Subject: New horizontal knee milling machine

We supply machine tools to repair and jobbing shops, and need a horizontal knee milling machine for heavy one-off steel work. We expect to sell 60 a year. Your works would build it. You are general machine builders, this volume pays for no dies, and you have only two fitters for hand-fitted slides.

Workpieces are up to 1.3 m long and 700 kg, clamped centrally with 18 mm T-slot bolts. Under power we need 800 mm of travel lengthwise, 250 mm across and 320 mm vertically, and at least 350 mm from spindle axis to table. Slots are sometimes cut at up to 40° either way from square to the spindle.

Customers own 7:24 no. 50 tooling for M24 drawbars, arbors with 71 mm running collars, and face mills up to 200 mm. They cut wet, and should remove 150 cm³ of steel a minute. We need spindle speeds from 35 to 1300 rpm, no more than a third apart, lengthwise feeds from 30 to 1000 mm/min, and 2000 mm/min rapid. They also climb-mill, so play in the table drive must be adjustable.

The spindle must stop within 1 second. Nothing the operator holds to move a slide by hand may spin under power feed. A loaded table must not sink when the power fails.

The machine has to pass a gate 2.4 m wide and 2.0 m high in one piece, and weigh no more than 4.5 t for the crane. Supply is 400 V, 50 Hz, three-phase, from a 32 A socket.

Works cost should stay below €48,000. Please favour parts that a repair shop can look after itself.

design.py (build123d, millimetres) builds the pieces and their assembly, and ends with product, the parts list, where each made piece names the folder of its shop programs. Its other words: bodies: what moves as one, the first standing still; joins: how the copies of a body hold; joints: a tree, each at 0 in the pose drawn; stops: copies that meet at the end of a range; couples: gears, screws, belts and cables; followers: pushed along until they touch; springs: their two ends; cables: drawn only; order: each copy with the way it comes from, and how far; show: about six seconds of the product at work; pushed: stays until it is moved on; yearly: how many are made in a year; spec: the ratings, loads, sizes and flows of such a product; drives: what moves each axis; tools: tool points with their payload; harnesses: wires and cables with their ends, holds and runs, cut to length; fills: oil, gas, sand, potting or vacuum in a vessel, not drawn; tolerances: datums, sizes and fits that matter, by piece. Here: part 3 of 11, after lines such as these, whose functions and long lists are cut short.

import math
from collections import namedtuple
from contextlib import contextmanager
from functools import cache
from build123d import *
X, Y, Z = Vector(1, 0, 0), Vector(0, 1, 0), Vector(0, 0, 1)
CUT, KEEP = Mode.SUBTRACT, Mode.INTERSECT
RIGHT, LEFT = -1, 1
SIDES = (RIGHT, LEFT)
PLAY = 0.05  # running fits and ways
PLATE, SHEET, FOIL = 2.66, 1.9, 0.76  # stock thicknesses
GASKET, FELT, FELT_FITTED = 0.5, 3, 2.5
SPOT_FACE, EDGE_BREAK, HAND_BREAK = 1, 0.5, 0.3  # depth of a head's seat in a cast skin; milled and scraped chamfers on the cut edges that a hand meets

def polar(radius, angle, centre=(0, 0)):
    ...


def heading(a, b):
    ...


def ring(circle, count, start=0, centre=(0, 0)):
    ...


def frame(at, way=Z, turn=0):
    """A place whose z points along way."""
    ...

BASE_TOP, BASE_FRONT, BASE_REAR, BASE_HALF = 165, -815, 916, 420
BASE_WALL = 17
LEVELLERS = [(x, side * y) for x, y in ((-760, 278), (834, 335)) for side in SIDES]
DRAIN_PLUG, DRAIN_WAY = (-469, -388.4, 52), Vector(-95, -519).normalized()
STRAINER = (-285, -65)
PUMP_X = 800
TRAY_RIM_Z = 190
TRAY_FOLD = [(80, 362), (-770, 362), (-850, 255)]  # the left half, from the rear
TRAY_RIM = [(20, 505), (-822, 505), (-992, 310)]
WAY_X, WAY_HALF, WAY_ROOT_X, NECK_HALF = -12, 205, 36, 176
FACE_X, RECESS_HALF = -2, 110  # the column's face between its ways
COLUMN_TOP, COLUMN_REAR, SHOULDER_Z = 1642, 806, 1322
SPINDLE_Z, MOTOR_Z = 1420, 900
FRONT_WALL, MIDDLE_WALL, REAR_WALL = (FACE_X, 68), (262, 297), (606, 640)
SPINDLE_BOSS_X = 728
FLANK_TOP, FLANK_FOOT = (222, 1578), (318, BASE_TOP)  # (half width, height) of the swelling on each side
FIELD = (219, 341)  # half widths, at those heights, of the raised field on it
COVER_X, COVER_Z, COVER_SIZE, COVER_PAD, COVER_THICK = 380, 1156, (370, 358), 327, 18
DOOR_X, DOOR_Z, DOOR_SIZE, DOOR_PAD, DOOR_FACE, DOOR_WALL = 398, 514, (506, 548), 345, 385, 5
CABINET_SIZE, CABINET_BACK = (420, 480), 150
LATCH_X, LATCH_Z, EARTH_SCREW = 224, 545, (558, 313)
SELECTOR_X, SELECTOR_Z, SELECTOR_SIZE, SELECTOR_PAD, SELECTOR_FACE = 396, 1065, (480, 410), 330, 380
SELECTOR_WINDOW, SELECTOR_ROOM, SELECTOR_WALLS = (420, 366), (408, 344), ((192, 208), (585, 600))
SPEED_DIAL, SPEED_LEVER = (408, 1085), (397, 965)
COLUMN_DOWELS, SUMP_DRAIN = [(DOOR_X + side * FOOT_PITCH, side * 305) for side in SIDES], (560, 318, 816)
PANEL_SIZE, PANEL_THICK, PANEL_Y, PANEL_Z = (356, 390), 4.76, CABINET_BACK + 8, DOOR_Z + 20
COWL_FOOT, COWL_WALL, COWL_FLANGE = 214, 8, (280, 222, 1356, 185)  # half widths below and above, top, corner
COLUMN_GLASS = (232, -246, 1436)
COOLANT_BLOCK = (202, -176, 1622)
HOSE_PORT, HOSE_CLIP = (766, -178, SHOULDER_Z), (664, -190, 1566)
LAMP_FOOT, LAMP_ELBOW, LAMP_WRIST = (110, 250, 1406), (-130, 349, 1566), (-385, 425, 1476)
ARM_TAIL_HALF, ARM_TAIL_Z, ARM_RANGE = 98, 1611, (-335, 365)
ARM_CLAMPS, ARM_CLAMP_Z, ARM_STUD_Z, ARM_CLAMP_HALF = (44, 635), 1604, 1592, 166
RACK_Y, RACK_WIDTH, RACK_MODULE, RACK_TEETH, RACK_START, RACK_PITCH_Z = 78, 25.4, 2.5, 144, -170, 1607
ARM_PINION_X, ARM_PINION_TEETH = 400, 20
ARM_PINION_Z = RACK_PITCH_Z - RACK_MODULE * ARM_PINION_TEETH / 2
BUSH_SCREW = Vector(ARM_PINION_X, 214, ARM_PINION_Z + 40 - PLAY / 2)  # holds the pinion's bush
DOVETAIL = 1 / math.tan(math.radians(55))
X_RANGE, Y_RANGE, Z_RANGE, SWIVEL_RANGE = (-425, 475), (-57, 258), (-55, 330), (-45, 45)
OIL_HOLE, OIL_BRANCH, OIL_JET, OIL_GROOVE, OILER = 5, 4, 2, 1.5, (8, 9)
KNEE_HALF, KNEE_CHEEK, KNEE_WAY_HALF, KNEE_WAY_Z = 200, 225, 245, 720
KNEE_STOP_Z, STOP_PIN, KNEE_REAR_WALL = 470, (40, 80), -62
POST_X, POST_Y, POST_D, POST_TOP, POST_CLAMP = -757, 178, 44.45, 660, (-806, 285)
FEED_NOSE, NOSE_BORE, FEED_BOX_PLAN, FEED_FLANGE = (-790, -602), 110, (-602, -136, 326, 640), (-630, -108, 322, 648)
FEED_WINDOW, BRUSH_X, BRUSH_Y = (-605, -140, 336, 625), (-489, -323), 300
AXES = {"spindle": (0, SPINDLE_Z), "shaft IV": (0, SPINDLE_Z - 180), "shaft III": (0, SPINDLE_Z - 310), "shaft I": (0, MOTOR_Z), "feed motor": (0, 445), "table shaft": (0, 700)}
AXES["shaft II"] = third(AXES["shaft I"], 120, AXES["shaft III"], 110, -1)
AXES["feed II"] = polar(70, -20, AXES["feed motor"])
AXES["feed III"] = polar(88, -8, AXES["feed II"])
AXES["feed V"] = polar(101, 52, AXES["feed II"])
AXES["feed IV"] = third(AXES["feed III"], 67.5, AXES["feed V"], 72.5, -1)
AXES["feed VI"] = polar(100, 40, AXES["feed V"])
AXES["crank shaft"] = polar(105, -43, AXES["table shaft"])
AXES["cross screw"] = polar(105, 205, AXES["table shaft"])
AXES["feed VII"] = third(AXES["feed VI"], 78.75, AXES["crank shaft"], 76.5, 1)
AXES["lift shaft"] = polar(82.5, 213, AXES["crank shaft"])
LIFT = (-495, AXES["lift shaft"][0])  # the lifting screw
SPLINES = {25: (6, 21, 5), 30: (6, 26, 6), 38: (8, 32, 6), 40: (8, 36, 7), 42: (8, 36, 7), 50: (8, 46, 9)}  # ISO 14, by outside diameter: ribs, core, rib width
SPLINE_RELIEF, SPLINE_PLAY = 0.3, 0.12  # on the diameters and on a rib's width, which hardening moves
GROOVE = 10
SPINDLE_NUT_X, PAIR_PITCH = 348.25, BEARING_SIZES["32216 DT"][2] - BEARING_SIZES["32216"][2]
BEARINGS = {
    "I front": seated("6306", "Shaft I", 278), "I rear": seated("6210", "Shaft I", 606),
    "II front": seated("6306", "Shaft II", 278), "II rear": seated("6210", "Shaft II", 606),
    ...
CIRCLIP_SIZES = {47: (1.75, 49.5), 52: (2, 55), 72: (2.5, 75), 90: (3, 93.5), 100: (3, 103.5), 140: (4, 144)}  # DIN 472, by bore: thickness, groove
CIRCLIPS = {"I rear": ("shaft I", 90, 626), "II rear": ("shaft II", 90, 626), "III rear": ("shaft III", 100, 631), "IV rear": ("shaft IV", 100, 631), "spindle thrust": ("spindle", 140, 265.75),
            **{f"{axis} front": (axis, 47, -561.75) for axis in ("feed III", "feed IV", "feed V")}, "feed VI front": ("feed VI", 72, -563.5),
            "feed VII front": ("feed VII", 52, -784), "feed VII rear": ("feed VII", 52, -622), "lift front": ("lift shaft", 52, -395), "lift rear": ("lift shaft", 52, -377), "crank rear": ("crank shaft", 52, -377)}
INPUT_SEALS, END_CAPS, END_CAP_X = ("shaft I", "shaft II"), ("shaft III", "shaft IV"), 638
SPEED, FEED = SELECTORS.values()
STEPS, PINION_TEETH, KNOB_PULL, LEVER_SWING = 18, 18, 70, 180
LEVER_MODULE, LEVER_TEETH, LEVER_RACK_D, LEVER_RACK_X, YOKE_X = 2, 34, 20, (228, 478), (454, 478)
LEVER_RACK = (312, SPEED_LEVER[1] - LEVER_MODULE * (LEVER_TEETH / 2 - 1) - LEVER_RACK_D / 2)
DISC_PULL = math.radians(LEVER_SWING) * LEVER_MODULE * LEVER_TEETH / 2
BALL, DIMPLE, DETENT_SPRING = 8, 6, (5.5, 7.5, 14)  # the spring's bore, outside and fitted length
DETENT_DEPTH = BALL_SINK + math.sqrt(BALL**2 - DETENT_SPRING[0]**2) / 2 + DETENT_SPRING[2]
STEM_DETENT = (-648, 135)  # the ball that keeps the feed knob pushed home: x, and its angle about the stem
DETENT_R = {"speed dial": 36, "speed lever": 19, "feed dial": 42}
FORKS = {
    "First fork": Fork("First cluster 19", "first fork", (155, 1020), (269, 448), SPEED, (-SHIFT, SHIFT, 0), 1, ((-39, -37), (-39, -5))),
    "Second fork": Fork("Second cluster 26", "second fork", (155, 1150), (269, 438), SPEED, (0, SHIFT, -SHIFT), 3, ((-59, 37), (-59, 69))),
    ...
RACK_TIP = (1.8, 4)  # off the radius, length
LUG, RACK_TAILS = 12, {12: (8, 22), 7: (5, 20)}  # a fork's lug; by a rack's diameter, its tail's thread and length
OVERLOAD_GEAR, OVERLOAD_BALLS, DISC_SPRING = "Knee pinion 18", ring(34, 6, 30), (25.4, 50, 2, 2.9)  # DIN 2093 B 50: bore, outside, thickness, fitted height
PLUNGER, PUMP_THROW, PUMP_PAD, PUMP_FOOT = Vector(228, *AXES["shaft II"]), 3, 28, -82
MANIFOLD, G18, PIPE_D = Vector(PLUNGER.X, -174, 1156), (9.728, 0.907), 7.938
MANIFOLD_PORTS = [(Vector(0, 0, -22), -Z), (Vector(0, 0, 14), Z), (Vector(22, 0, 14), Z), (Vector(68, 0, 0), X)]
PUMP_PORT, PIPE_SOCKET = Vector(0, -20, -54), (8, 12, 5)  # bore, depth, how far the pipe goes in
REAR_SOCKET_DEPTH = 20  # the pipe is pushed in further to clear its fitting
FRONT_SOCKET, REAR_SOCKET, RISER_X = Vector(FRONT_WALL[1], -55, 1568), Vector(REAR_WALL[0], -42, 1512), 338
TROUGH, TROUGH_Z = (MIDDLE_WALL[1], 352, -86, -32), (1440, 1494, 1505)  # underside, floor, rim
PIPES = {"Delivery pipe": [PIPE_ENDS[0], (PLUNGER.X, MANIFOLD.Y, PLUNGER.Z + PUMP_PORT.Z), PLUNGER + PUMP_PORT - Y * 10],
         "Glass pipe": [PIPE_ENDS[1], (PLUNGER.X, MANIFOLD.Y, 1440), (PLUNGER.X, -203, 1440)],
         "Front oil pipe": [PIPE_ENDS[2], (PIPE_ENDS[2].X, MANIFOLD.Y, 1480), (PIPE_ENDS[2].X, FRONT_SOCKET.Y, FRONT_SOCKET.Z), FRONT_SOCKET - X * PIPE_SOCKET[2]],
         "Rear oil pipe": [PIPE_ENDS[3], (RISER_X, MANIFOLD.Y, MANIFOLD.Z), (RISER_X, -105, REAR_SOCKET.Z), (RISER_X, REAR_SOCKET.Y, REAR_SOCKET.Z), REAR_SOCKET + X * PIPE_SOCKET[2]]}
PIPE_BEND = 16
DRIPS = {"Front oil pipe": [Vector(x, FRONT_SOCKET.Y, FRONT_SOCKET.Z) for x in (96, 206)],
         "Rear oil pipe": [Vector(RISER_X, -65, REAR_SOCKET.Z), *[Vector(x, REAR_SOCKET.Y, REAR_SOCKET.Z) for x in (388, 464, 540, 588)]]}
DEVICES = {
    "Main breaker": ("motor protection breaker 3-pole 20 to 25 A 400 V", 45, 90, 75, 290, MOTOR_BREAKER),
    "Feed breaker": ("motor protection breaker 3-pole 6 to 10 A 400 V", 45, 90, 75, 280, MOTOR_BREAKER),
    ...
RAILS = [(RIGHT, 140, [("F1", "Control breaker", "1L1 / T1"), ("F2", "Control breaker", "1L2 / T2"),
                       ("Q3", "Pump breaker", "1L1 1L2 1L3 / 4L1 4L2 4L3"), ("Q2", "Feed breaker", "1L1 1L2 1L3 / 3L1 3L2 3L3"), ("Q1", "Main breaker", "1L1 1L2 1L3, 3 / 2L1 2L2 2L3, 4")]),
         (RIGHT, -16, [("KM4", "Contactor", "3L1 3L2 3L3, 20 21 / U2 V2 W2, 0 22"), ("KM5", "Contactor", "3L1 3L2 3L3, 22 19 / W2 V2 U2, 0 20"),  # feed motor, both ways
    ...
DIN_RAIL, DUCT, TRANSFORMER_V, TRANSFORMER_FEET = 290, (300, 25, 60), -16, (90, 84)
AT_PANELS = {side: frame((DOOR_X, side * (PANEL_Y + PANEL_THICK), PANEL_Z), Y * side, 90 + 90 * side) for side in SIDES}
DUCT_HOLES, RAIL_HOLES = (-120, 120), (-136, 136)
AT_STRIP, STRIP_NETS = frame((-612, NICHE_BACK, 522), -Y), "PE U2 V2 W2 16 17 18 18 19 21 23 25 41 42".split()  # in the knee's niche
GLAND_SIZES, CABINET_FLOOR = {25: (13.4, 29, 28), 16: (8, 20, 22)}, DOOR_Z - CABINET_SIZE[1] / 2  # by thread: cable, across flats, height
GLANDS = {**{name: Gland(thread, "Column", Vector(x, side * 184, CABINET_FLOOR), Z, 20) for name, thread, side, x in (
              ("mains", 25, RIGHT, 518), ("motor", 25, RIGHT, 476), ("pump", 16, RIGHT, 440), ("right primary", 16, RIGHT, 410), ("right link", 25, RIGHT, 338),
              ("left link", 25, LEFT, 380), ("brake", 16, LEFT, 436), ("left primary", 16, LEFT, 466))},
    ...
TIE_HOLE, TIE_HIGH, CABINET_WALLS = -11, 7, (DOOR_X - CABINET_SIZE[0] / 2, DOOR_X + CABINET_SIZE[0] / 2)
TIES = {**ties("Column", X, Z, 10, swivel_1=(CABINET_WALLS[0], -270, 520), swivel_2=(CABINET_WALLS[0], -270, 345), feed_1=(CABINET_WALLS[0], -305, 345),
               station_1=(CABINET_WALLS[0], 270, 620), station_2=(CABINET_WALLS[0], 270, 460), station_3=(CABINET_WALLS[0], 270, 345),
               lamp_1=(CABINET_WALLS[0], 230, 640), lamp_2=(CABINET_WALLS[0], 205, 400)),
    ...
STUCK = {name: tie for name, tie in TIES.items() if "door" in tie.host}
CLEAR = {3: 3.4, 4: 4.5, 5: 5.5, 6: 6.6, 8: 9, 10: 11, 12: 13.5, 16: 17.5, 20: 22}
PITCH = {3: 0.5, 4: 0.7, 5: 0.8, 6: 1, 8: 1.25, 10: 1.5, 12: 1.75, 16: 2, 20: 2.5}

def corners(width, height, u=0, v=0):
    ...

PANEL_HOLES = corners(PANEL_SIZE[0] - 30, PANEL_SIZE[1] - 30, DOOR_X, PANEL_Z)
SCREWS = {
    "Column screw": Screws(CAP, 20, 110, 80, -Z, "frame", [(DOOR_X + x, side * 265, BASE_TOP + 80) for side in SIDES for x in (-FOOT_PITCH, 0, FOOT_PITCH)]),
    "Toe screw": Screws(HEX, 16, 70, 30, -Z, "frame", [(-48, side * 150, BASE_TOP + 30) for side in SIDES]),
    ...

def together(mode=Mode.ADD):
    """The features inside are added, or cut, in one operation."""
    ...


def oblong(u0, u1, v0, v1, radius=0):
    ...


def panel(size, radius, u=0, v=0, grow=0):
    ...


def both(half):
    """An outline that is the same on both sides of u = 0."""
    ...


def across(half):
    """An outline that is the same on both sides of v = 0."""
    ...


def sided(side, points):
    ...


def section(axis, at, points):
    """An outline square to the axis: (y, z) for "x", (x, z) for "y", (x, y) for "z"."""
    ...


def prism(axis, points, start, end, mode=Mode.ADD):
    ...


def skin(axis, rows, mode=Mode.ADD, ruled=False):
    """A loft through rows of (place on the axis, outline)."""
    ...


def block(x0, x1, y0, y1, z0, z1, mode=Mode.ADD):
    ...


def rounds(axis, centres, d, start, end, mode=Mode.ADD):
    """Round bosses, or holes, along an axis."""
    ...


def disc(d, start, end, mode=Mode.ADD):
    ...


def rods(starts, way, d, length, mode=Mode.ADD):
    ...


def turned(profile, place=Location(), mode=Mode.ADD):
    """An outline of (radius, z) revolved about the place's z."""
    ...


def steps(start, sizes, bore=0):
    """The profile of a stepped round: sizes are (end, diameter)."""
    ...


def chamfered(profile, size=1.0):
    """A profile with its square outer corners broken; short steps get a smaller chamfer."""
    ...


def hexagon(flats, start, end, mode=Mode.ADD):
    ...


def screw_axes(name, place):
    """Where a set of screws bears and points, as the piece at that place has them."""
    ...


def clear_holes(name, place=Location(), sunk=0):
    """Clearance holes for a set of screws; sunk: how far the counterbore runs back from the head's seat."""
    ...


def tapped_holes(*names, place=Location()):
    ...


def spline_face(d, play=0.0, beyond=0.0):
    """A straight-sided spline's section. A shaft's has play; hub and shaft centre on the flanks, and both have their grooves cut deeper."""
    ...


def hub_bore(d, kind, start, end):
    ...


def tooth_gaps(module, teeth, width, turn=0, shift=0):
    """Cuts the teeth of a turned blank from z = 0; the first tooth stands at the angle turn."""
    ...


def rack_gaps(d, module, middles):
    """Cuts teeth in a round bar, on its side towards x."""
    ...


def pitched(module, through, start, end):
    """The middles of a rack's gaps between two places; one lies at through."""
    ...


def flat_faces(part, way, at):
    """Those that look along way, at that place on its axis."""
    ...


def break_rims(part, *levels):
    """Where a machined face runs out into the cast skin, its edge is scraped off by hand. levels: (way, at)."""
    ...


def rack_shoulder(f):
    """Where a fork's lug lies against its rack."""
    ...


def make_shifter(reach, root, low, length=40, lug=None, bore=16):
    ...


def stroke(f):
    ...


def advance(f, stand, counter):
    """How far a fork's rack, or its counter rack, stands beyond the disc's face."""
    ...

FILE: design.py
def rack_place(name, counter):
    """At the rack's tip; z runs back along it, and x points to its pinion."""
    f, s = FORKS[name], FORKS[name].selector
    return frame(Vector(s.face + s.way * advance(f, 0, counter), *s.centre) + Vector(0, *f.racks[counter]), -X * s.way, -s.way * heading(f.racks[counter], f.racks[1 - counter]))


def pinion_place(name):
    """On the floor of the pinion's pocket; z points out of the rack block, and x to a rack."""
    f, s = FORKS[name], FORKS[name].selector
    own, counter = (Vector(0, *p) for p in f.racks)
    middle, way = (own + counter) / 2, (own - counter).cross(X).normalized()
    way *= math.copysign(1, way.dot(middle))
    return Plane(Vector(s.pinion, *s.centre) + middle - way * s.axle[1] / 2, x_dir=own - counter, z_dir=way).location


def forks_of(selector):
    return [name for name, f in FORKS.items() if f.selector is selector]


def rack_ratio(name, counter):
    """How far a rack goes along x as its pinion turns by a degree."""
    at = pinion_place(name)
    return math.radians(FORKS[name].selector.module * PINION_TEETH / 2) * at.y_axis.direction.X * (-1 if counter else 1)


def rack_lag(name):
    """A selector's counter racks are alike: how far this one stands behind the first."""
    return advance(FORKS[forks_of(FORKS[name].selector)[0]], 0, 1) - advance(FORKS[name], 0, 1)


def rack_teeth(name, counter):
    f, s = FORKS[name], FORKS[name].selector
    nearest = abs(s.face - s.pinion)
    return pitched(s.module, nearest + advance(f, 0, counter) - rack_lag(name), nearest - 7 * s.module, nearest + stroke(f) + 7 * s.module)


def rack_steps(name, counter):
    f, s = FORKS[name], FORKS[name].selector
    pin = (stroke(f) / (len(f.stands) - 1), s.pin)
    if counter:
        return [pin, (max(abs(s.face - x) for x in s.block) + stroke(f), s.rack - PLAY)]
    shoulder, (thread, tail) = abs(rack_place(name, 0).position.X - rack_shoulder(f)), RACK_TAILS[s.rack]
    return [pin, (shoulder, s.rack - PLAY), (shoulder + tail, thread)]


def make_selector_rack(name, counter):
    s, profile = FORKS[name].selector, steps(0, rack_steps(name, counter))
    if s == SPEED:  # its disc trails the dial by the play of bevels and spline; a tapered tip draws it into line
        profile[1:2] = [(s.pin / 2 - RACK_TIP[0], 0), (s.pin / 2, RACK_TIP[1])]
    with BuildPart() as rack:
        turned(chamfered(profile, 1.2 if s == SPEED else 0.5))
        rack_gaps(s.rack, s.module, rack_teeth(name, counter))
    return rack.part


def make_selector_pinion(s):
    width = s.axle[1] - 0.2
    with BuildPart() as pinion:
        turned(chamfered(steps(0, [(width, s.module * (PINION_TEETH + 2))], s.axle[0] + 0.03), 0.3))
        tooth_gaps(s.module, PINION_TEETH, width)
    return pinion.part


def disc_place(s):
    return frame((s.face, *s.centre), X * s.way)


def disc_holes(s):
    """The centres of the small and of the large holes, by their diameters."""
    holes = {s.pin + 0.3: [], s.rack + 0.3: []}
    for name in forks_of(s):
        f = FORKS[name]
        for counter, (u, v) in enumerate(f.racks):
            pin = rack_steps(forks_of(s)[0] if counter else name, counter)[0][0]
            for step in range(STEPS):
                size = math.ceil(advance(f, f.stands[step // f.keeps % len(f.stands)], counter) / pin)
                if size:
                    list(holes.values())[size - 1].append(polar(math.hypot(u, v), heading((0, 0), (u, s.way * v)) - 360 * (step - s.step) / STEPS))
    return holes


SPEED_DISC_BLANK = chamfered(steps(-20, [(0, 36), SPEED.disc[::-1], (10, 50), (10 + GROOVE, 38), (26, 50)], SPLINES[25][1]), 0.5)
FEED_DISC_BLANK = chamfered(steps(0, [FEED.disc[::-1], (20, 26)], 12), 0.5)


def make_speed_disc():
    """It slides on the selector shaft's spline; the yoke lies in its groove."""
    with BuildPart() as plate:
        turned(SPEED_DISC_BLANK)
        hub_bore(25, "spline", -20, 26)
        for hole, centres in disc_holes(SPEED).items():
            rounds("z", centres, hole, 0, SPEED.disc[1], CUT)
    return plate.part


def make_feed_disc():
    with BuildPart() as plate:
        turned(FEED_DISC_BLANK)
        hub_bore(12, "pin", 0, 20)
        for hole, centres in disc_holes(FEED).items():
            rounds("z", centres, hole, 0, FEED.disc[1], CUT)
    return plate.part


def block_place(s):
    return frame((s.block[0], *s.centre), X)


def rack_seats(s, bore):
    """A rack block's bores for the racks and the disc's shaft, and its pockets for the pinions."""
    length, (_, _, thread, tail) = s.block[1] - s.block[0], s.axle
    disc(bore, 0, length, CUT)
    for name in forks_of(s):
        pocket = block_place(s).inverse() * pinion_place(name)
        rounds("z", FORKS[name].racks, s.rack, 0, length, CUT)
        turned(steps(-tail - 3.5 * PITCH[thread], [(0, thread), (60, s.module * (PINION_TEETH + 2) + 1)]), pocket, CUT)


SPEED_BLOCK = [(-75, -53, 6), (95, -53), (95, 53), (15, 91, 6), (-75, 91, 6)]


def make_speed_block():
    with BuildPart() as piece:
        prism("z", SPEED_BLOCK, 0, SPEED.block[1] - SPEED.block[0])
        rack_seats(SPEED, 14)
        tapped_holes("Rack block screw", place=block_place(SPEED))
    return piece.part


NOSE_SCREWS = (FEED_NOSE[0] + 14, FEED.block[0] + 12)  # set screws in the nose's outer side, whose tips enter its cover and the rack block
FEED_BLOCK_BLANK = chamfered(steps(0, [(FEED.block[1] - FEED.block[0], NOSE_BORE - PLAY)]))


STEM_TAIL = 12 - PLAY
IN_FEED_BLOCK = frame((*polar(STEM_TAIL / 2, STEM_DETENT[1]), STEM_DETENT[0] - FEED.block[0]), (*polar(-1, STEM_DETENT[1]), 0))


def make_feed_block():
    with BuildPart() as piece:
        turned(FEED_BLOCK_BLANK)
        rack_seats(FEED, 12)
        rounds("x", [(0, NOSE_SCREWS[1] - FEED.block[0])], 6.1, NOSE_BORE / 2 - 5, NOSE_BORE / 2, CUT)
        turned(steps(-DETENT_DEPTH, [(NOSE_BORE, BALL + 0.2)]), IN_FEED_BLOCK, CUT)
    return piece.part


def make_nose_cover():
    """Closes the feed selector, and carries its dial and the detent."""
    with BuildPart() as cover:
        turned(chamfered(steps(-24, [(0, NOSE_BORE - PLAY)], 35), 0.5))
        rounds("z", [(0, -DETENT_R["feed dial"])], BALL + 0.2, -DETENT_DEPTH, 0, CUT)
        rounds("x", [(0, FEED_NOSE[0] - NOSE_SCREWS[0])], 6.1, NOSE_BORE / 2 - 5, NOSE_BORE / 2, CUT)
    return cover.part


STEM_SHOULDER, FEATHER_Z = FEED_NOSE[0] - FEED.face + 20, -12
STEM_SLOT = (FEATHER_Z - KNOB_PULL - 2.05, FEATHER_Z + 2.05, 4.1, 4.5)  # start, end, width, floor


def make_feed_stem():
    """Joins knob and disc. A pin in the dial runs in its slot, whose ends limit the pull."""
    start, end, width, floor = STEM_SLOT
    with BuildPart() as stem:
        turned(chamfered(steps(-228, [(STEM_SHOULDER, STEM_TAIL), (126.2, 16 - PLAY), (144, 12)]), 0.8))
        turned([(STEM_TAIL / 2 - deep, FEED_NOSE[0] - STEM_DETENT[0] + way * (DIMPLE / 2 - deep)) for deep, way in ((0, -1), (1.5, -1), (1.5, 1), (0, 1))], mode=CUT)  # for the detent
        prism("x", oblong(-width / 2, width / 2, start, end, width / 2), floor, 9, CUT)
        rounds("y", [(0, STEM_SHOULDER - 7)], 4, -8, 8, CUT)
    return stem.part


SELECTOR_SPLINE = (432, SELECTOR_WALLS[1][0] - 4)


def make_selector_shaft():
    """Drawn with z as the machine's x."""
    start, end = SELECTOR_SPLINE
    front = SPEED.block[0]
    with BuildPart() as rod:
        turned(chamfered(steps(front - 4, [(front - 1.2, 14 - PLAY), (front - 0.1, 13.4), (start, 14 - PLAY), (end, 25 - PLAY), (end + 4, 20.5), (SELECTOR_WALLS[1][1], 25 - PLAY)]), 0.5))
        extrude(Pos(0, 0, start) * (Face(Wire.make_circle(25)) - spline_face(25, SPLINE_PLAY / 2, 0.5)), end - start, dir=Z, mode=CUT)
        rounds("y", [(0, SPEED_DIAL[0] - 29)], 4, -8, 8, CUT)
    return rod.part


LEVER_RACK_TEETH = pitched(LEVER_MODULE, SPEED_LEVER[0], SPEED_LEVER[0] - DISC_PULL - 20, SPEED_LEVER[0] + 20)
YOKE_TURN = heading(LEVER_RACK, SPEED.centre)
YOKE = (math.dist(LEVER_RACK, SPEED.centre), 19, SPEED.face + 10.1 - YOKE_X[0], YOKE_X[1] - YOKE_X[0], None, LEVER_RACK_D)


def make_lever_rack():
    """Carries the yoke; drawn with z as the machine's x."""
    with BuildPart() as rack:
        turned(chamfered(steps(LEVER_RACK_X[0], [(LEVER_RACK_X[1], LEVER_RACK_D - PLAY)])))
        rack_gaps(LEVER_RACK_D, LEVER_MODULE, LEVER_RACK_TEETH)
        rods([(*polar(-15, YOKE_TURN), sum(YOKE_X) / 2)], polar(1, YOKE_TURN), 4, 30, CUT)
    return rack.part


def make_yoke():
    """Draws the speed disc off the racks; its boss passes over the jog switch."""
    with BuildPart() as yoke:
        add(make_shifter(*YOKE))
        rounds("y", [(0, YOKE[3] / 2)], 4, -20, 20, CUT)
    return yoke.part


def make_lever_pinion():
    with BuildPart() as pinion:
        turned(chamfered(steps(0, [(16, LEVER_MODULE * (LEVER_TEETH + 2))], 14), 0.5))
        hexagon(15, 0, 16, CUT)
        tooth_gaps(LEVER_MODULE, LEVER_TEETH, 16, 90)
    return pinion.part


def make_ball_cage():
    """Sits on the hexagon of feed shaft VII; its hub centres the pressure ring and the springs."""
    with BuildPart() as cage:
        turned(chamfered(steps(-23, [(-6.2, 25), (-0.2, 47)], 16), 0.5))
        hexagon(17, -23, 0, CUT)
        rounds("z", OVERLOAD_BALLS, BALL + 0.1, -7, 0, CUT)
    return cage.part


RINGS = {"Clutch spacer": (25.4, 31.75, 160), "Pressure ring": (25.3, 47, 6), "Pinion bush": (25, 56 - PLAY, 135)}  # bore, outside, length


def make_ring(name):
    """A turned spacer or bush."""
    bore, outside, length = RINGS[name]
    with BuildPart() as piece:
        turned(chamfered(steps(0, [(length, outside)], bore), 0.5))
    return piece.part


# ================================================================ oil circuit
ECCENTRIC_BORE, ECCENTRIC_HALF = 20, 9
ECCENTRIC_BLANK = chamfered(steps(-ECCENTRIC_HALF, [(ECCENTRIC_HALF, 44)]), 0.5)


def make_eccentric():
    with BuildPart() as cam:
        turned(ECCENTRIC_BLANK, Pos(PUMP_THROW, 0))
        hub_bore(ECCENTRIC_BORE, "key", -ECCENTRIC_HALF, ECCENTRIC_HALF)
    return cam.part


def make_plunger_pump():
    """With its spring and two ball valves; the origin is on the eccentric's shaft."""
    with BuildPart() as pump:
        turned(chamfered(steps(-125, [(-45, 34)], 6), 2))
        prism("y", panel((66, 26), 6, 0, PUMP_FOOT), PUMP_PAD - PLUNGER.Y, PUMP_PAD + 10 - PLUNGER.Y)
        rods([PUMP_PORT], Y, 17, 10)
        disc(12 + PLAY, -85, -45, CUT)
        turned([(0, -205), (10, -205), (10, -194), (5, -194), (5, -122), (3, -122), (3, -195), (9, -195), (9, -204), (0, -204)])  # the suction tube and its strainer
        add([Rot(0, 0, a) * Pos(-12, -1, -203) * Solid.make_box(24, 2, 7) for a in range(0, 180, 30)], mode=CUT)
        rods([PUMP_PORT], Y, G18[0], 11, CUT)
        rounds("z", [(0, -11)], 4, -85, PUMP_PORT.Z, CUT)
        rounds("y", [(0, -82)], 5, -13, 0, CUT)
        clear_holes("Plunger pump screw", Pos(PLUNGER))
    return pump.part


def make_pump_plunger():
    with BuildPart() as plunger:
        turned(steps(-75, [(-28, 12), (-22, 20)]))
    return plunger.part


def make_pipe_fitting():
    """A compression fitting G1/8; the pipe ends 10 above its seat."""
    with BuildPart() as fitting:
        turned(steps(-7, [(0, G18[0]), (12, 12)]))
        hexagon(14, 0, 6)
        hexagon(14, 11, 21)
        turned(steps(-7, [(10, 6), (21, PIPE_D)]), mode=CUT)
    return fitting.part


def make_manifold():
    with BuildPart() as manifold:
        block(-14, 68, -14, 14, -22, 14)
        for mouth, way in MANIFOLD_PORTS:
            rods([mouth], -way, G18[0], 9, CUT)
        rods([MANIFOLD_PORTS[0][0]], Z, 6, 22, CUT)
        rods([MANIFOLD_PORTS[1][0]], -Z, OIL_JET, 14, CUT)
        rods([MANIFOLD_PORTS[2][0]], -Z, 6, 14, CUT)
        rods([MANIFOLD_PORTS[3][0]], -X, 7, 72, CUT)
        clear_holes("Manifold screw", Pos(MANIFOLD), sunk=15)
    return manifold.part


def make_pipe(name):
    """Copper tube, drawn from its end at the manifold."""
    points = [Vector(p) - PIPES[name][0] for p in PIPES[name]]
    with BuildPart() as pipe:
        with BuildLine() as path:
            FilletPolyline(*points, radius=PIPE_BEND)
        with BuildSketch(Plane(points[0], z_dir=points[1])):
            Circle(PIPE_D / 2)
            Circle(PIPE_D / 2 - 1, mode=CUT)
        sweep(path=path.wire())
        if name in DRIPS:
            rods([p - PIPES[name][0] for p in DRIPS[name]], -Z, OIL_JET, PIPE_D, CUT)
    return pipe.part


def make_gasket(outer, inner, holes=(), d=11, thick=GASKET):
    with BuildPart() as gasket:
        prism("z", outer, 0, thick)
        prism("z", inner, 0, thick, CUT)
        if holes:
            rounds("z", holes, d, 0, thick, CUT)
    return gasket.part


def screw_spots(name, place):
    return [(p.X, p.Y) for p in screw_axes(name, place)[0]]


def make_cover_gasket():
    return make_gasket(panel(COVER_SIZE, 45), panel((320, 286), 66, 0, 5), screw_spots("Cover screw", AT_COVER))


AT_SELECTOR_GASKET, AT_FEED_GASKET = frame((SELECTOR_X, SELECTOR_PAD, SELECTOR_Z), Y), frame((0, KNEE_CHEEK + GASKET, 0), -Y)


def make_selector_gasket():
    return make_gasket(panel(SELECTOR_SIZE, 30), panel(SELECTOR_WINDOW, 20), screw_spots("Selector screw", AT_SELECTOR_GASKET))


def make_feed_gasket():
    return make_gasket(oblong(*FEED_FLANGE, 16), oblong(*FEED_WINDOW, 3), screw_spots("Feed housing screw", AT_FEED_GASKET))


def make_door_gasket():
    """Foam, which the door's rim squeezes from 3 to 2."""
    return make_gasket(panel(DOOR_SIZE, 50, grow=-2), panel(DOOR_SIZE, 50, grow=-14), thick=3)


# ================================================================ switchgear
def panel_threads():
    """The M4 holes that both mounting plates have."""
    return [p for name, side in (("Right duct screw", RIGHT), ("Right rail screw", RIGHT), ("Transformer screw", LEFT)) for p in screw_spots(name, AT_PANELS[side])]


def make_mounting_plate():
    with BuildPart() as plate:
        add(make_plate(PANEL_SIZE, PANEL_THICK, CLEAR[5], 15))
        rounds("z", panel_threads(), 4, 0, PANEL_THICK, CUT)
    return plate.part


def make_din_rail():
    """EN 60715, 35 x 7.5."""
    with BuildPart() as rail:
        prism("x", both([(13.5, 0), (13.5, 6.5), (17.5, 6.5), (17.5, 7.5), (12.5, 7.5), (12.5, 1)]), -DIN_RAIL / 2, DIN_RAIL / 2)
        rounds("z", [(u, 0) for u in RAIL_HOLES], CLEAR[4], 0, 1, CUT)
    return rail.part


def clamps(name, nets=None):
    """A device's clamps: (1 above or -1 below, mark, mouth); with nets, those that have one, and the net."""
    _, width, height, depth, _, marks = DEVICES[name]
    tiers = lambda text: [[tier.split() for tier in half.split(",")] for half in text.split("/")]
    return [(side, mark, Vector(width * (k + 0.5) / len(row), side * height / 2, min(46, 0.7 * depth) - 0.3 * depth * tier), net)
            for side, rows, net_rows in zip((1, -1), tiers(marks), tiers(nets or marks))
            for tier, (row, net_row) in enumerate(zip(rows, net_rows)) for k, (mark, net) in enumerate(zip(row, net_row)) if net != "-"]


def make_device(name):
    """Its lips take the flanges of a rail that lies on z = 0; the clamps' screws are in its two shoulders."""
    _, width, height, depth, *_ = DEVICES[name]
    shoulder, d = 7.5 + 0.7 * depth, 6 if width > 40 else 4.5
    with BuildPart() as device:
        prism("x", both([(17.55, 7.5), (17.55, 6.45), (15.5, 6.45), (15.5, 3), (height / 2, 3), (height / 2, shoulder), (0.28 * height, shoulder), (0.28 * height, 7.5 + depth)]), 0, width)
        with together(CUT):
            for side, _, mouth, _ in clamps(name):
                rods([mouth], -Y * side, d, 8)
                rounds("z", [(mouth.X, side * (0.44 if mouth.Z > 29 else 0.335) * height)], d, shoulder - 3, shoulder)
        if "breaker" in name:
            block(3, width - 3, 0, 8, 7.5 + depth, 15 + depth)
    return device.part


def rail_rows():
    """For each rail, what stands on it: (name, place)."""
    rows = []
    for side, v, row in RAILS:
        names = ["End stop", *[name for _, name, _ in row], "End stop"]
        widths = [DEVICES[name][1] for name in names]
        rows.append([(name, AT_PANELS[side] * Pos(sum(widths[:k]) - sum(widths) / 2, v)) for k, name in enumerate(names)])
    return rows


def make_duct():
    length, width, high = DUCT
    with BuildPart() as duct:
        prism("x", both([(width / 2, 0), (width / 2, high), (width / 2 - 1.5, high), (width / 2 - 1.5, 2)]), -length / 2, length / 2)
        add([Pos(u - 4, -width, 12) * Solid.make_box(8, 2 * width, high) for u in range(-140, 141, 20)], mode=CUT)
        for u in (-90, 50, 70, 90):  # fingers broken out where ducts meet or thick bundles leave
            block(u - 7, u + 7, -width, width, 12, high, CUT)
        rounds("z", [(u, 0) for u in DUCT_HOLES], CLEAR[4], 0, 2, CUT)
    return duct.part


def make_duct_lid():
    length, width, high = DUCT
    with BuildPart() as lid:
        prism("x", both([(width / 2, high + 1.5), (width / 2, high), (width / 2 - 1.5, high), (width / 2 - 1.5, high - 4), (width / 2 - 3, high - 4), (width / 2 - 3, high)]), -length / 2, length / 2)
    return lid.part


def make_transformer():
    with BuildPart() as transformer:
        prism("z", panel((110, 100), 3), 0, 2)
        block(-60, 60, -24, 24, 2, 102)
        prism("z", panel((78, 92), 14), 24, 80)
        block(-40, 40, -12, 12, 102, 120)
        rounds("z", corners(*TRANSFORMER_FEET), CLEAR[4], 0, 2, CUT)
    return transformer.part

def make_cable_gland(thread):
    """Tightened on its cable."""
    cable, flats, high = GLAND_SIZES[thread]
    with BuildPart() as gland:
        turned([(0, -10), (thread / 2, -10), (thread / 2, 10), (flats / 2 - 0.5, 10), (flats / 2 - 0.5, high, 4), (0, high)])
        hexagon(flats, 0, 5)
        hexagon(flats, 10, high - 5)
        disc(cable, -10, high, CUT)
    return gland.part


def gland_holes(host):
    for g in GLANDS.values():
        if g.host == host:
            rods([g.at], -g.way, g.thread, g.wall)


def make_tie_mount():
    """The tie passes under the bridge at its origin."""
    with BuildPart() as mount:
        prism("z", oblong(TIE_HOLE - 6, 7, -7.5, 7.5, 2), 0, 3)
        block(-5, 5, -4, 4, 3, TIE_HIGH)
        block(-3, 3, -4, 4, 3, 5, CUT)
        rounds("z", [(TIE_HOLE, 0)], CLEAR[4], 0, 3, CUT)
    return mount.part


def tie_screws(host):
    return [f"{name} tie screw" for name, tie in TIES.items() if tie.host == host and name not in STUCK]


STRIP_WAYS = range(-65, 66, 10)


def make_terminal_strip():
    """Fourteen ways along y; the wires enter along x."""
    with BuildPart() as strip:
        prism("z", panel((20, 140), 2), 0, 16)
        rounds("z", [(side * 6, v) for side in SIDES for v in STRIP_WAYS], 5, 13, 16, CUT)
        for side in SIDES:
            rounds("x", [(v, 8) for v in STRIP_WAYS], 4.5, side * 3, side * 10, CUT)
        clear_holes("Terminal strip screw", AT_STRIP)
        rods(screw_axes("Terminal strip screw", AT_STRIP)[0], Z, 6, 8, CUT)
    return strip.part


# ================================================================ base
def base_plan(inset=0, rear=BASE_REAR):
    return across([(BASE_FRONT + inset, 325 - inset, 30), (-296, BASE_HALF - inset), (450, BASE_HALF - inset, 2000), (rear - inset, 395 - inset, 28)])


# Along each side of the deck a gutter takes what runs off the tray, and a sieve lets it back into the tank
GUTTER, GUTTER_DEPTH = [(-680, 200, 20), (-680, 278, 20), (-330, 324), (64, 324, 8), (64, 372, 8), (88, 372, 8), (88, 200, 20)], 10
SIEVE, SIEVE_HOLES = (-160, 262), [*ring(90, 12), *ring(45, 6), (0, 0)]
BASE_BORES = [(STRAINER, 170, BASE_TOP - BASE_WALL), ((PUMP_X, 0), 100, BASE_TOP - BASE_WALL), (LIFT, 60, 0)]


def base_casting():
    """The coolant tank, ribbed under column and pedestal."""
    floor, deck = 26, BASE_TOP - BASE_WALL
    with BuildPart() as tank:
        prism("z", base_plan(BASE_WALL, BASE_REAR - 26), floor, deck)
        with together(CUT):
            for x in (LIFT[0], -48, 235, 555):  # ribs, each with two ports
                prism("x", both([(185, floor), (185, 100, 12), (245, 100, 12), (245, floor), (BASE_HALF, floor), (BASE_HALF, deck)]), x - 8, x + 8)
            rounds("z", [LIFT], 100, floor, deck)
            rounds("z", [LIFT], 180, deck - 20, deck)
            rounds("z", LEVELLERS, 56, floor, deck)
            rounds("z", [p[:2] for n in ("Column screw", "Toe screw") for p in SCREWS[n].places] + COLUMN_DOWELS, 56, deck - 30, deck)
            rounds("z", [(POST_X, side * POST_Y) for side in SIDES], 130, deck - 15, deck)
            for side in SIDES:
                block(855, 900, side * 330, side * 400, floor, 75)
                block(GUTTER[0][0] - BASE_WALL, GUTTER[-1][0] + BASE_WALL, side * (GUTTER[0][1] - BASE_WALL), side * BASE_HALF, deck - GUTTER_DEPTH, deck)
            block(860, 900, -400, 400, floor, 45)
            block(-800, -745, -400, 400, floor, 45)
    with BuildPart() as base:
        skin("z", [(10, base_plan(0, BASE_REAR + 4)), (BASE_TOP, base_plan(0, BASE_REAR - 26))], ruled=True)
        fillet(base.edges().group_by(Axis.Z)[-1], 5)
        for side in SIDES:  # feet, and notches for a crowbar
            for x0, y0, x1, y1 in ((-720, 342, -555, 372), (-55, 419, 60, 419), (775, 402, 870, 397)):
                prism("z", [(x0, side * y0), (x1, side * y1), (x1, side * 290, 10), (x0, side * 290, 10)], 0, 10)
            for x, y in ((882, 345), (-775, 318)):
                prism("y", [(x - 20, 0), (x - 9, 56, 8), (x + 9, 56, 8), (x + 20, 0)], side * y, side * BASE_HALF, CUT)
        prism("y", [(872, 0), (872, 10), (900, 32), (940, 32), (940, 0)], -BASE_HALF, BASE_HALF, CUT)
        prism("y", [(-752, 0), (-752, 10), (-800, 24), (-830, 60), (-830, 0)], -BASE_HALF, BASE_HALF, CUT)
        add(tank.part, mode=CUT)
        with together(CUT):
            for x0, x1 in ((90, 210), (270, 520), (590, 680)):  # core openings under the column
                prism("z", oblong(x0, x1, -120, 120, 30), deck, BASE_TOP)
            for centre, d, low in BASE_BORES:
                rounds("z", [centre], d - 10, low, BASE_TOP)
            for side in SIDES:
                prism("z", [(x, side * y, *r) for x, y, *r in GUTTER], BASE_TOP - GUTTER_DEPTH, BASE_TOP)
    return base.part


def make_base():
    with BuildPart() as base:
        add(base_casting())
        break_rims(base, (-Z, 0))
        chamfer([edge for face in flat_faces(base, Z, BASE_TOP) for gutter in face.inner_wires() if gutter.length > 1000 for edge in gutter.edges()], HAND_BREAK)
        with together(CUT):
            for centre, d, low in BASE_BORES:
                rounds("z", [centre], d, low, BASE_TOP)
            rounds("z", LEVELLERS, 16, BASE_TOP - 40, BASE_TOP)
            rounds("z", LEVELLERS, 18, 0, BASE_TOP - 40)
            rounds("z", COLUMN_DOWELS, 12 - 0.02, BASE_TOP - 22, BASE_TOP)
            rounds("z", [(SIEVE[0] + x, side * SIEVE[1] + y) for side in SIDES for x, y in SIEVE_HOLES], 8, BASE_TOP - GUTTER_DEPTH - BASE_WALL, BASE_TOP)
            rods([DRAIN_PLUG], -DRAIN_WAY, 30, 40)
            tapped_holes("Column screw", "Toe screw", "Tray screw", "Pump screw", "Pedestal screw", "Post foot screw")
    return base.part


def make_tray(broken=0.2):
    """A flat frame with five flaps turned up; the corner seams are welded, and the flaps' edges broken."""
    fold, rim = (across(half)[::-1] for half in (TRAY_FOLD, TRAY_RIM))
    with BuildPart() as tray:
        prism("z", [*fold, *across([(80, 330), (-330, 330, 20), (-690, 285, 20), (-690, 120, 15), (-780, 120, 15)])], 0, PLATE)
        for a, b, c, d in zip(fold, fold[1:], rim[1:], rim):
            edge = (Vector(b) - Vector(a)).normalized()
            out = Vector(-edge.Y, edge.X)
            slope = (TRAY_RIM_Z - BASE_TOP - PLATE) / (TRAY_RIM[0][1] - TRAY_FOLD[0][1])
            spots = [Vector(p) + edge * gap for p, gap in ((a, 0.3), (b, -0.3), (c, -0.3), (d, 0.3))]
            flap = Solid.extrude(Face(Wire.make_polygon([p + Z * slope * (p - Vector(a)).dot(out) for p in spots])), Z * PLATE)
            add(flap.chamfer(broken, None, [free for free in flap.edges() if (free.center() - Vector(a)).dot(out) > 1]) if broken else flap)
        rounds("z", fold[1:-1], 5, 0, 2 * PLATE, CUT)  # bend reliefs
        rounds("z", LEVELLERS[:2], 36, 0, PLATE, CUT)
        for side in SIDES:
            prism("z", panel((150, 132), 10, POST_X + 33, side * (POST_Y - 2)), 0, PLATE, CUT)
        clear_holes("Tray screw", Pos(0, 0, BASE_TOP))
    return tray.part


POT_OUTSIDE = [(0, -12), (84.5, -12), (84.5, 0), (108, 0), *[p for z in (0, 14, 28) for p in ((108, z + 2), (114, z + 8, 3), (108, z + 14))], (108, 52, 4), (70, 52), (60, 44), (0, 44)]
POT_CORE = [(0, 38), (62, 38), (72, 46), (100, 46, 3), (101, 6, 3), (78, 6), (78, -12), (0, -12)]
POT_INLET = (26, 38)


def make_strainer():
    """The ribbed pot over the tank's opening, into which the drain hose runs."""
    with BuildPart() as pot:
        turned(POT_OUTSIDE)
        turned(POT_CORE, mode=CUT)
        rounds("z", SIEVE_HOLES, 8, 36, 46, CUT)
        rounds("y", [(0, POT_INLET[0])], POT_INLET[1], -120, -90, CUT)
    return pot.part


def make_hose_clamp():
    with BuildPart() as clamp:
        disc(21.4, 0, 7)
        block(9, 14, -3, 3, 0, 7)
        disc(20, 0, 7, CUT)
    return clamp.part


PUMP_ENTRY, PUMP_OUTLET = Vector(-48, 68, 100), Vector(72, 0, 52)


def make_coolant_pump():
    with BuildPart() as pump:
        turned([(0, -110), (19, -110), (19, -120), (48, -120), (48, -80), (25, -80), (25, 0), (65, 0), (65, 10), (36, 10), (36, 58), (50, 58), (50, 150, 8), (0, 150)])
        block(-32, 32, 42, 86, 72, 136)  # terminal box
        rods([PUMP_ENTRY], X, 20, 16)
        rounds("x", [(0, 29)], 30, 0, PUMP_OUTLET.X)
        rounds("z", [(PUMP_OUTLET.X, 0)], 34, 12, PUMP_OUTLET.Z)
        rods([PUMP_OUTLET], -Z, 16.662, 15, CUT)  # G3/8
        rounds("z", ring(115, 4, 45), 7, 0, 10, CUT)
    return pump.part


# ================================================================ column
def swelling(points, top, foot, radius):
    """One of the raised fields of the column's two sides, leaning in towards the top."""
    with BuildPart() as field:
        prism("y", points, -400, 400)
        prism("x", both([(foot, FLANK_FOOT[1]), (top, FLANK_TOP[1])]), 0, COLUMN_REAR, KEEP)
        sides = field.faces().sort_by(Axis.Y)
        fillet([e for f in (sides[0], sides[-1]) for e in f.edges() if e.center().Z > BASE_TOP + 1], radius)
    return field.part


def blend(size, radius, x, z, side):
    """The cove between a pad and the leaning field on which it stands."""
    slope = (FIELD[1] - FIELD[0]) / (FLANK_TOP[1] - FLANK_FOOT[1])
    y, lean = FIELD[0] + slope * (FLANK_TOP[1] - z), Rot(side * math.degrees(math.atan(slope)), 0, 0)
    with BuildPart() as cove:
        loft([Pos(x, side * (y + up), z) * lean * section("y", 0, panel(size, radius, grow=grow)) for up, grow in ((-1.5, 26), (6, 9), (22, -1.5))])
        block(180, COLUMN_REAR, 2 - DOOR_PAD, DOOR_PAD - 2, 0, COLUMN_TOP, KEEP)
    return cove.part


def cowl_arch(foot, shoulder, top, radius, low=COWL_FOOT):
    return both([(foot, low), (shoulder, top, radius)])


def arm_dovetail(play=0.0):
    return both([(ARM_TAIL_HALF + play * 2, ARM_TAIL_Z - play), (ARM_TAIL_HALF + play - (COLUMN_TOP - ARM_TAIL_Z) * DOVETAIL, COLUMN_TOP)])


def column_body():
    trunk = [(BASE_TOP, 770, 280), (410, 769, 268), (655, 766, 253), (900, 760, 235), (1150, 748, 214), (1400, 722, 188), (COLUMN_TOP, 683, 146)]  # height, rear, half width
    door_pad = (DOOR_SIZE[0] + 22, DOOR_SIZE[1] + 10)
    with BuildPart() as body:
        skin("z", [(z, oblong(90, rear, -half, half, 32)) for z, rear, half in trunk])
        add(swelling([(152, BASE_TOP), (152, FLANK_TOP[1], 120), (695, FLANK_TOP[1], 125), (756, 1100, 2000), (778, BASE_TOP)], FLANK_TOP[0], FLANK_FOOT[0], 30))
        add(swelling([(140, BASE_TOP), (158, 1500, 60), (664, 1500, 60), (702, 1100, 2000), (718, BASE_TOP)], *FIELD, 22))
        skin("y", [(-200, panel(COVER_SIZE, 45, COVER_X, COVER_Z, 10)), (-290, panel(COVER_SIZE, 45, COVER_X, COVER_Z, 2)), (-COVER_PAD, panel(COVER_SIZE, 45, COVER_X, COVER_Z, 1))])
        skin("y", [(200, panel(SELECTOR_SIZE, 30, SELECTOR_X, SELECTOR_Z, 14)), (SELECTOR_PAD, panel(SELECTOR_SIZE, 30, SELECTOR_X, SELECTOR_Z))])
        prism("y", panel(door_pad, 52, DOOR_X + 7, DOOR_Z), -DOOR_PAD, DOOR_PAD)
        add([blend(COVER_SIZE, 45, COVER_X, COVER_Z, RIGHT), *[blend(door_pad, 52, DOOR_X + 7, DOOR_Z, side) for side in SIDES]])
        with together():
            # the foot, flared into the base, and the toe under the ways
            skin("z", [(BASE_TOP + z, oblong(122 - flare / 2, 786 + flare / 4, -322 - flare, 322 + flare, 30)) for z, flare in ((0, 62), (8, 58), (18, 32), (32, 14), (50, -10))])
            prism("z", oblong(-80, 120, -NECK_HALF - 14, NECK_HALF + 14, 25), BASE_TOP, BASE_TOP + 30)
            # the back, which takes motor and cowl
            prism("x", both([(270, BASE_TOP), (208, SHOULDER_Z, 14)]), 700, COLUMN_REAR - 12)
            prism("x", cowl_arch(COWL_FLANGE[0] + 2.5, *COWL_FLANGE[1:], BASE_TOP), 700, COLUMN_REAR)
            rounds("x", [AXES["spindle"]], 132, 690, SPINDLE_BOSS_X)
            prism("x", [(-56, SPINDLE_Z + 34), (0, SPINDLE_Z + 120, 28), (56, SPINDLE_Z + 34)], 690, SPINDLE_BOSS_X - 4)
            # neck and dovetail ways
            prism("x", both([(NECK_HALF, BASE_TOP), (NECK_HALF, 1555, 100), (141, COLUMN_TOP)]), WAY_X, 135)
            prism("z", across([(WAY_X, WAY_HALF), (WAY_ROOT_X - (WAY_HALF - NECK_HALF) / DOVETAIL, WAY_HALF), (WAY_ROOT_X, NECK_HALF)]), BASE_TOP + 45, 1572)
        with together(CUT):
            for side in SIDES:
                prism("x", sided(side, [(WAY_HALF, 1542), (WAY_HALF, 1590), (158, 1590)]), WAY_X, WAY_ROOT_X)
            block(WAY_X, FACE_X, -RECESS_HALF, RECESS_HALF, BASE_TOP + 30, 1560)
        with together():
            # bosses
            rounds("y", [(x, ARM_CLAMP_Z) for x in ARM_CLAMPS], 88, -ARM_CLAMP_HALF, ARM_CLAMP_HALF)
            rounds("y", [(ARM_PINION_X, ARM_PINION_Z)], 76, 100, 228)
            rods([BUSH_SCREW], -Z, 18, 8)
            turned([(0, 0), (36, 0, 4), (42, 40), (0, 40)], frame(COLUMN_GLASS, Y))
            prism("y", panel((50, 44), 5, COOLANT_BLOCK[0], COOLANT_BLOCK[2] - 2), COOLANT_BLOCK[1] + 16, -130)
            rods([Vector(SCREWS["Clip screw"].places[0]) + Y * 2], Y, 16, 50)
            prism("y", panel((56, 50), 6, LAMP_FOOT[0], LAMP_FOOT[2] - 14), 160, 210)
            prism("y", panel((40, 70), 5, 118, 1062), 170, 230)
            rods([SUMP_DRAIN], -Y, 34, 50)
        block(-50, 750, -200, 200, COLUMN_TOP, COLUMN_TOP + 20, CUT)
    return body.part


def column_rooms():
    """The cores: gear room, coupling room, cabinets and the hollow foot."""
    gear_room = both([(258, 800, 20), (200, 1520, 30), (135, 1548), (120, 1580, 15)])
    with BuildPart() as rooms:
        with together():
            prism("x", both([(156, 800, 20), (156, 1510, 40), (95, 1580, 20)]), FRONT_WALL[1], 190)
            prism("x", both([(150, 800, 20), (150, 1160, 20)]), 42, 100)
            prism("x", both([(215, 800, 20), (160, 1420, 20)]), 122, 190)
            prism("x", gear_room, 180, REAR_WALL[0])
        with together(CUT):
            block(*MIDDLE_WALL, -160, 110, 790, 1590)
            block(*MIDDLE_WALL, -300, 300, 790, 960)
            block(*MIDDLE_WALL, -300, 300, 1320, 1590)
            rounds("x", [AXES["spindle"]], 180, 260, TROUGH[1])
            prism("z", oblong(*TROUGH), TROUGH_Z[0], TROUGH_Z[2])
        prism("z", oblong(TROUGH[0] + 3, TROUGH[1] - 7, TROUGH[2] + 8, TROUGH[3] - 8, 6), TROUGH_Z[1], TROUGH_Z[2])
        block(ARM_PINION_X - 45, ARM_PINION_X + 45, 30, 250, 1538, 1590, CUT)
        with together():
            prism("y", panel((320, 296), 66, COVER_X, COVER_Z + 10), -COVER_PAD, -170)
            prism("y", panel(SELECTOR_WINDOW, 20, SELECTOR_X, SELECTOR_Z), 170, SELECTOR_PAD)
            prism("x", oblong(90, 190, 800, 850, 15), 250, 310)  # joins the two halves of the sump
        block(PLUNGER.X - 36, MIDDLE_WALL[0], 0, PUMP_PAD, 790, 938, CUT)
        with together():
            prism("y", [(REAR_WALL[1], 520, 15), (780, 520, 15), (780, 1280, 20), (700, 1310), (672, 1545, 10), (REAR_WALL[1], 1545, 10)], -150, 150)
            skin("z", [(z, oblong(REAR_WALL[1], rear, -half, half, 12)) for z, rear, half in ((520, 745, 272), (1100, 730, 232), (1470, 680, 206))], ruled=True)
            prism("x", both([(228, 530, 15), (198, 1060, 15)]), 720, 776)
        with together(CUT):
            rounds("x", [AXES["spindle"]], 126, 630, 720)
            block(630, 720, -45, -12, SPINDLE_Z, 1560)  # a rib, for the rear bearing's oilway
            for axis in END_CAPS:
                rounds("x", [AXES[axis]], 134, 630, END_CAP_X + 10)
        with together():
            prism("z", oblong(42, 680, -132, 132, 25), BASE_TOP, 778)
            skin("z", [(z, oblong(625, 748, -half, half, 25)) for z, half in ((BASE_TOP, 296), (500, 274))])
            prism("z", oblong(700, 780, -232, 232, 15), BASE_TOP, 500)
            prism("x", oblong(-115, 115, BASE_TOP - 30, 480, 30), 700, COLUMN_REAR + 10)
            for side in SIDES:
                prism("y", panel(CABINET_SIZE, 25, DOOR_X, DOOR_Z), side * CABINET_BACK, side * DOOR_PAD)
                prism("z", oblong(112, 165, side * 100, side * 232, 15), BASE_TOP, 778)
                for x in (DOOR_X - 80, DOOR_X + 80):
                    prism("z", oblong(x - 48, x + 48, side * 100, side * 312, 20), BASE_TOP, 254)
                prism("z", oblong(150, 640, side * 100, side * 228, 10), BASE_TOP, 254)
                block(168, 200, side * 310, side * (DOOR_PAD - 12), LATCH_Z - 55, LATCH_Z + 55)  # behind the lip that the latch takes
        with together(CUT):
            for side in SIDES:
                rounds("y", PANEL_HOLES, 24, side * CABINET_BACK, side * PANEL_Y)
                block(180, LATCH_X - 6, side * 308, side * 326.5, LATCH_Z - side * 11, LATCH_Z - side * 30)  # carries the door's switch
    return rooms.part


def circlip_grooves(housing):
    for name, (axis, bore, x) in CIRCLIPS.items():
        if BEARINGS[name].housing == housing:
            rounds("x", [AXES[axis]], CIRCLIP_SIZES[bore][1], x - PLAY, x + CIRCLIP_SIZES[bore][0] + PLAY, CUT)


@cache
def column_casting():
    with BuildPart() as column:
        add(column_body())
        add(column_rooms(), mode=CUT)
        with together(CUT):
            rods(SCREWS["Column screw"].places, Z, 40, 40)  # pockets for the screws' heads
            rounds("x", [AXES["spindle"]], 78, FACE_X, SPINDLE_BOSS_X)
            prism("x", oblong(HOSE_PORT[1] - 14, HOSE_PORT[1] + 18, 1100, 1170, 12), 752, COLUMN_REAR)  # the hose goes on under the cowl
    return column.part


RACK_GROOVE, STOP_SLOT = oblong(RACK_Y - 16, RACK_Y + 18, RACK_PITCH_Z - 5, ARM_TAIL_Z), panel((STOP_PIN[0] + 2, STOP_PIN[0] + Z_RANGE[1] - Z_RANGE[0]), STOP_PIN[0] / 2, 0, KNEE_STOP_Z + sum(Z_RANGE) / 2)


# The spindle's oilways: mouth, way, depth. The first two go down from the overarm's seat, where set screws close them
REAR_OIL_MOUTH = REAR_SOCKET + X * (REAR_SOCKET_DEPTH - 3)
REAR_OIL_RUN = Vector(697, *polar(44, heading(AXES["spindle"], (REAR_SOCKET.Y, REAR_SOCKET.Z)), AXES["spindle"])) - REAR_OIL_MOUTH
SPINDLE_OILWAYS = [(Vector(60, FRONT_SOCKET.Y, ARM_TAIL_Z - PLAY), -Z, 135), (Vector(SPINDLE_NUT_X - PAIR_PITCH, -48, ARM_TAIL_Z - PLAY), -Z, 145),
                   (REAR_OIL_MOUTH + REAR_OIL_RUN * 1.05, -REAR_OIL_RUN.normalized(), REAR_OIL_RUN.length * 1.05)]
OIL_RETURN = ([(0, SPINDLE_Z - 99)], 8)  # from the front bearing back to the sump
ANVIL_WAY = 46  # a sleeve reaches through it, and backs the inner ring while shaft I is pressed in
BRAKE_PORTS = [Vector(REAR_WALL[1] - SPOT_FACE, y, z) for _, y, z in SCREWS["Brake screw"].places]  # plugged; gauge and key reach the brake's screws through them
COLUMN_EDGES = [("z", across([(WAY_X, WAY_HALF)]), BASE_TOP + 45, 1542), ("z", across([(WAY_X, RECESS_HALF)]), BASE_TOP + 35, 1560), ("y", [(WAY_X, 1560)], -RECESS_HALF, RECESS_HALF)]
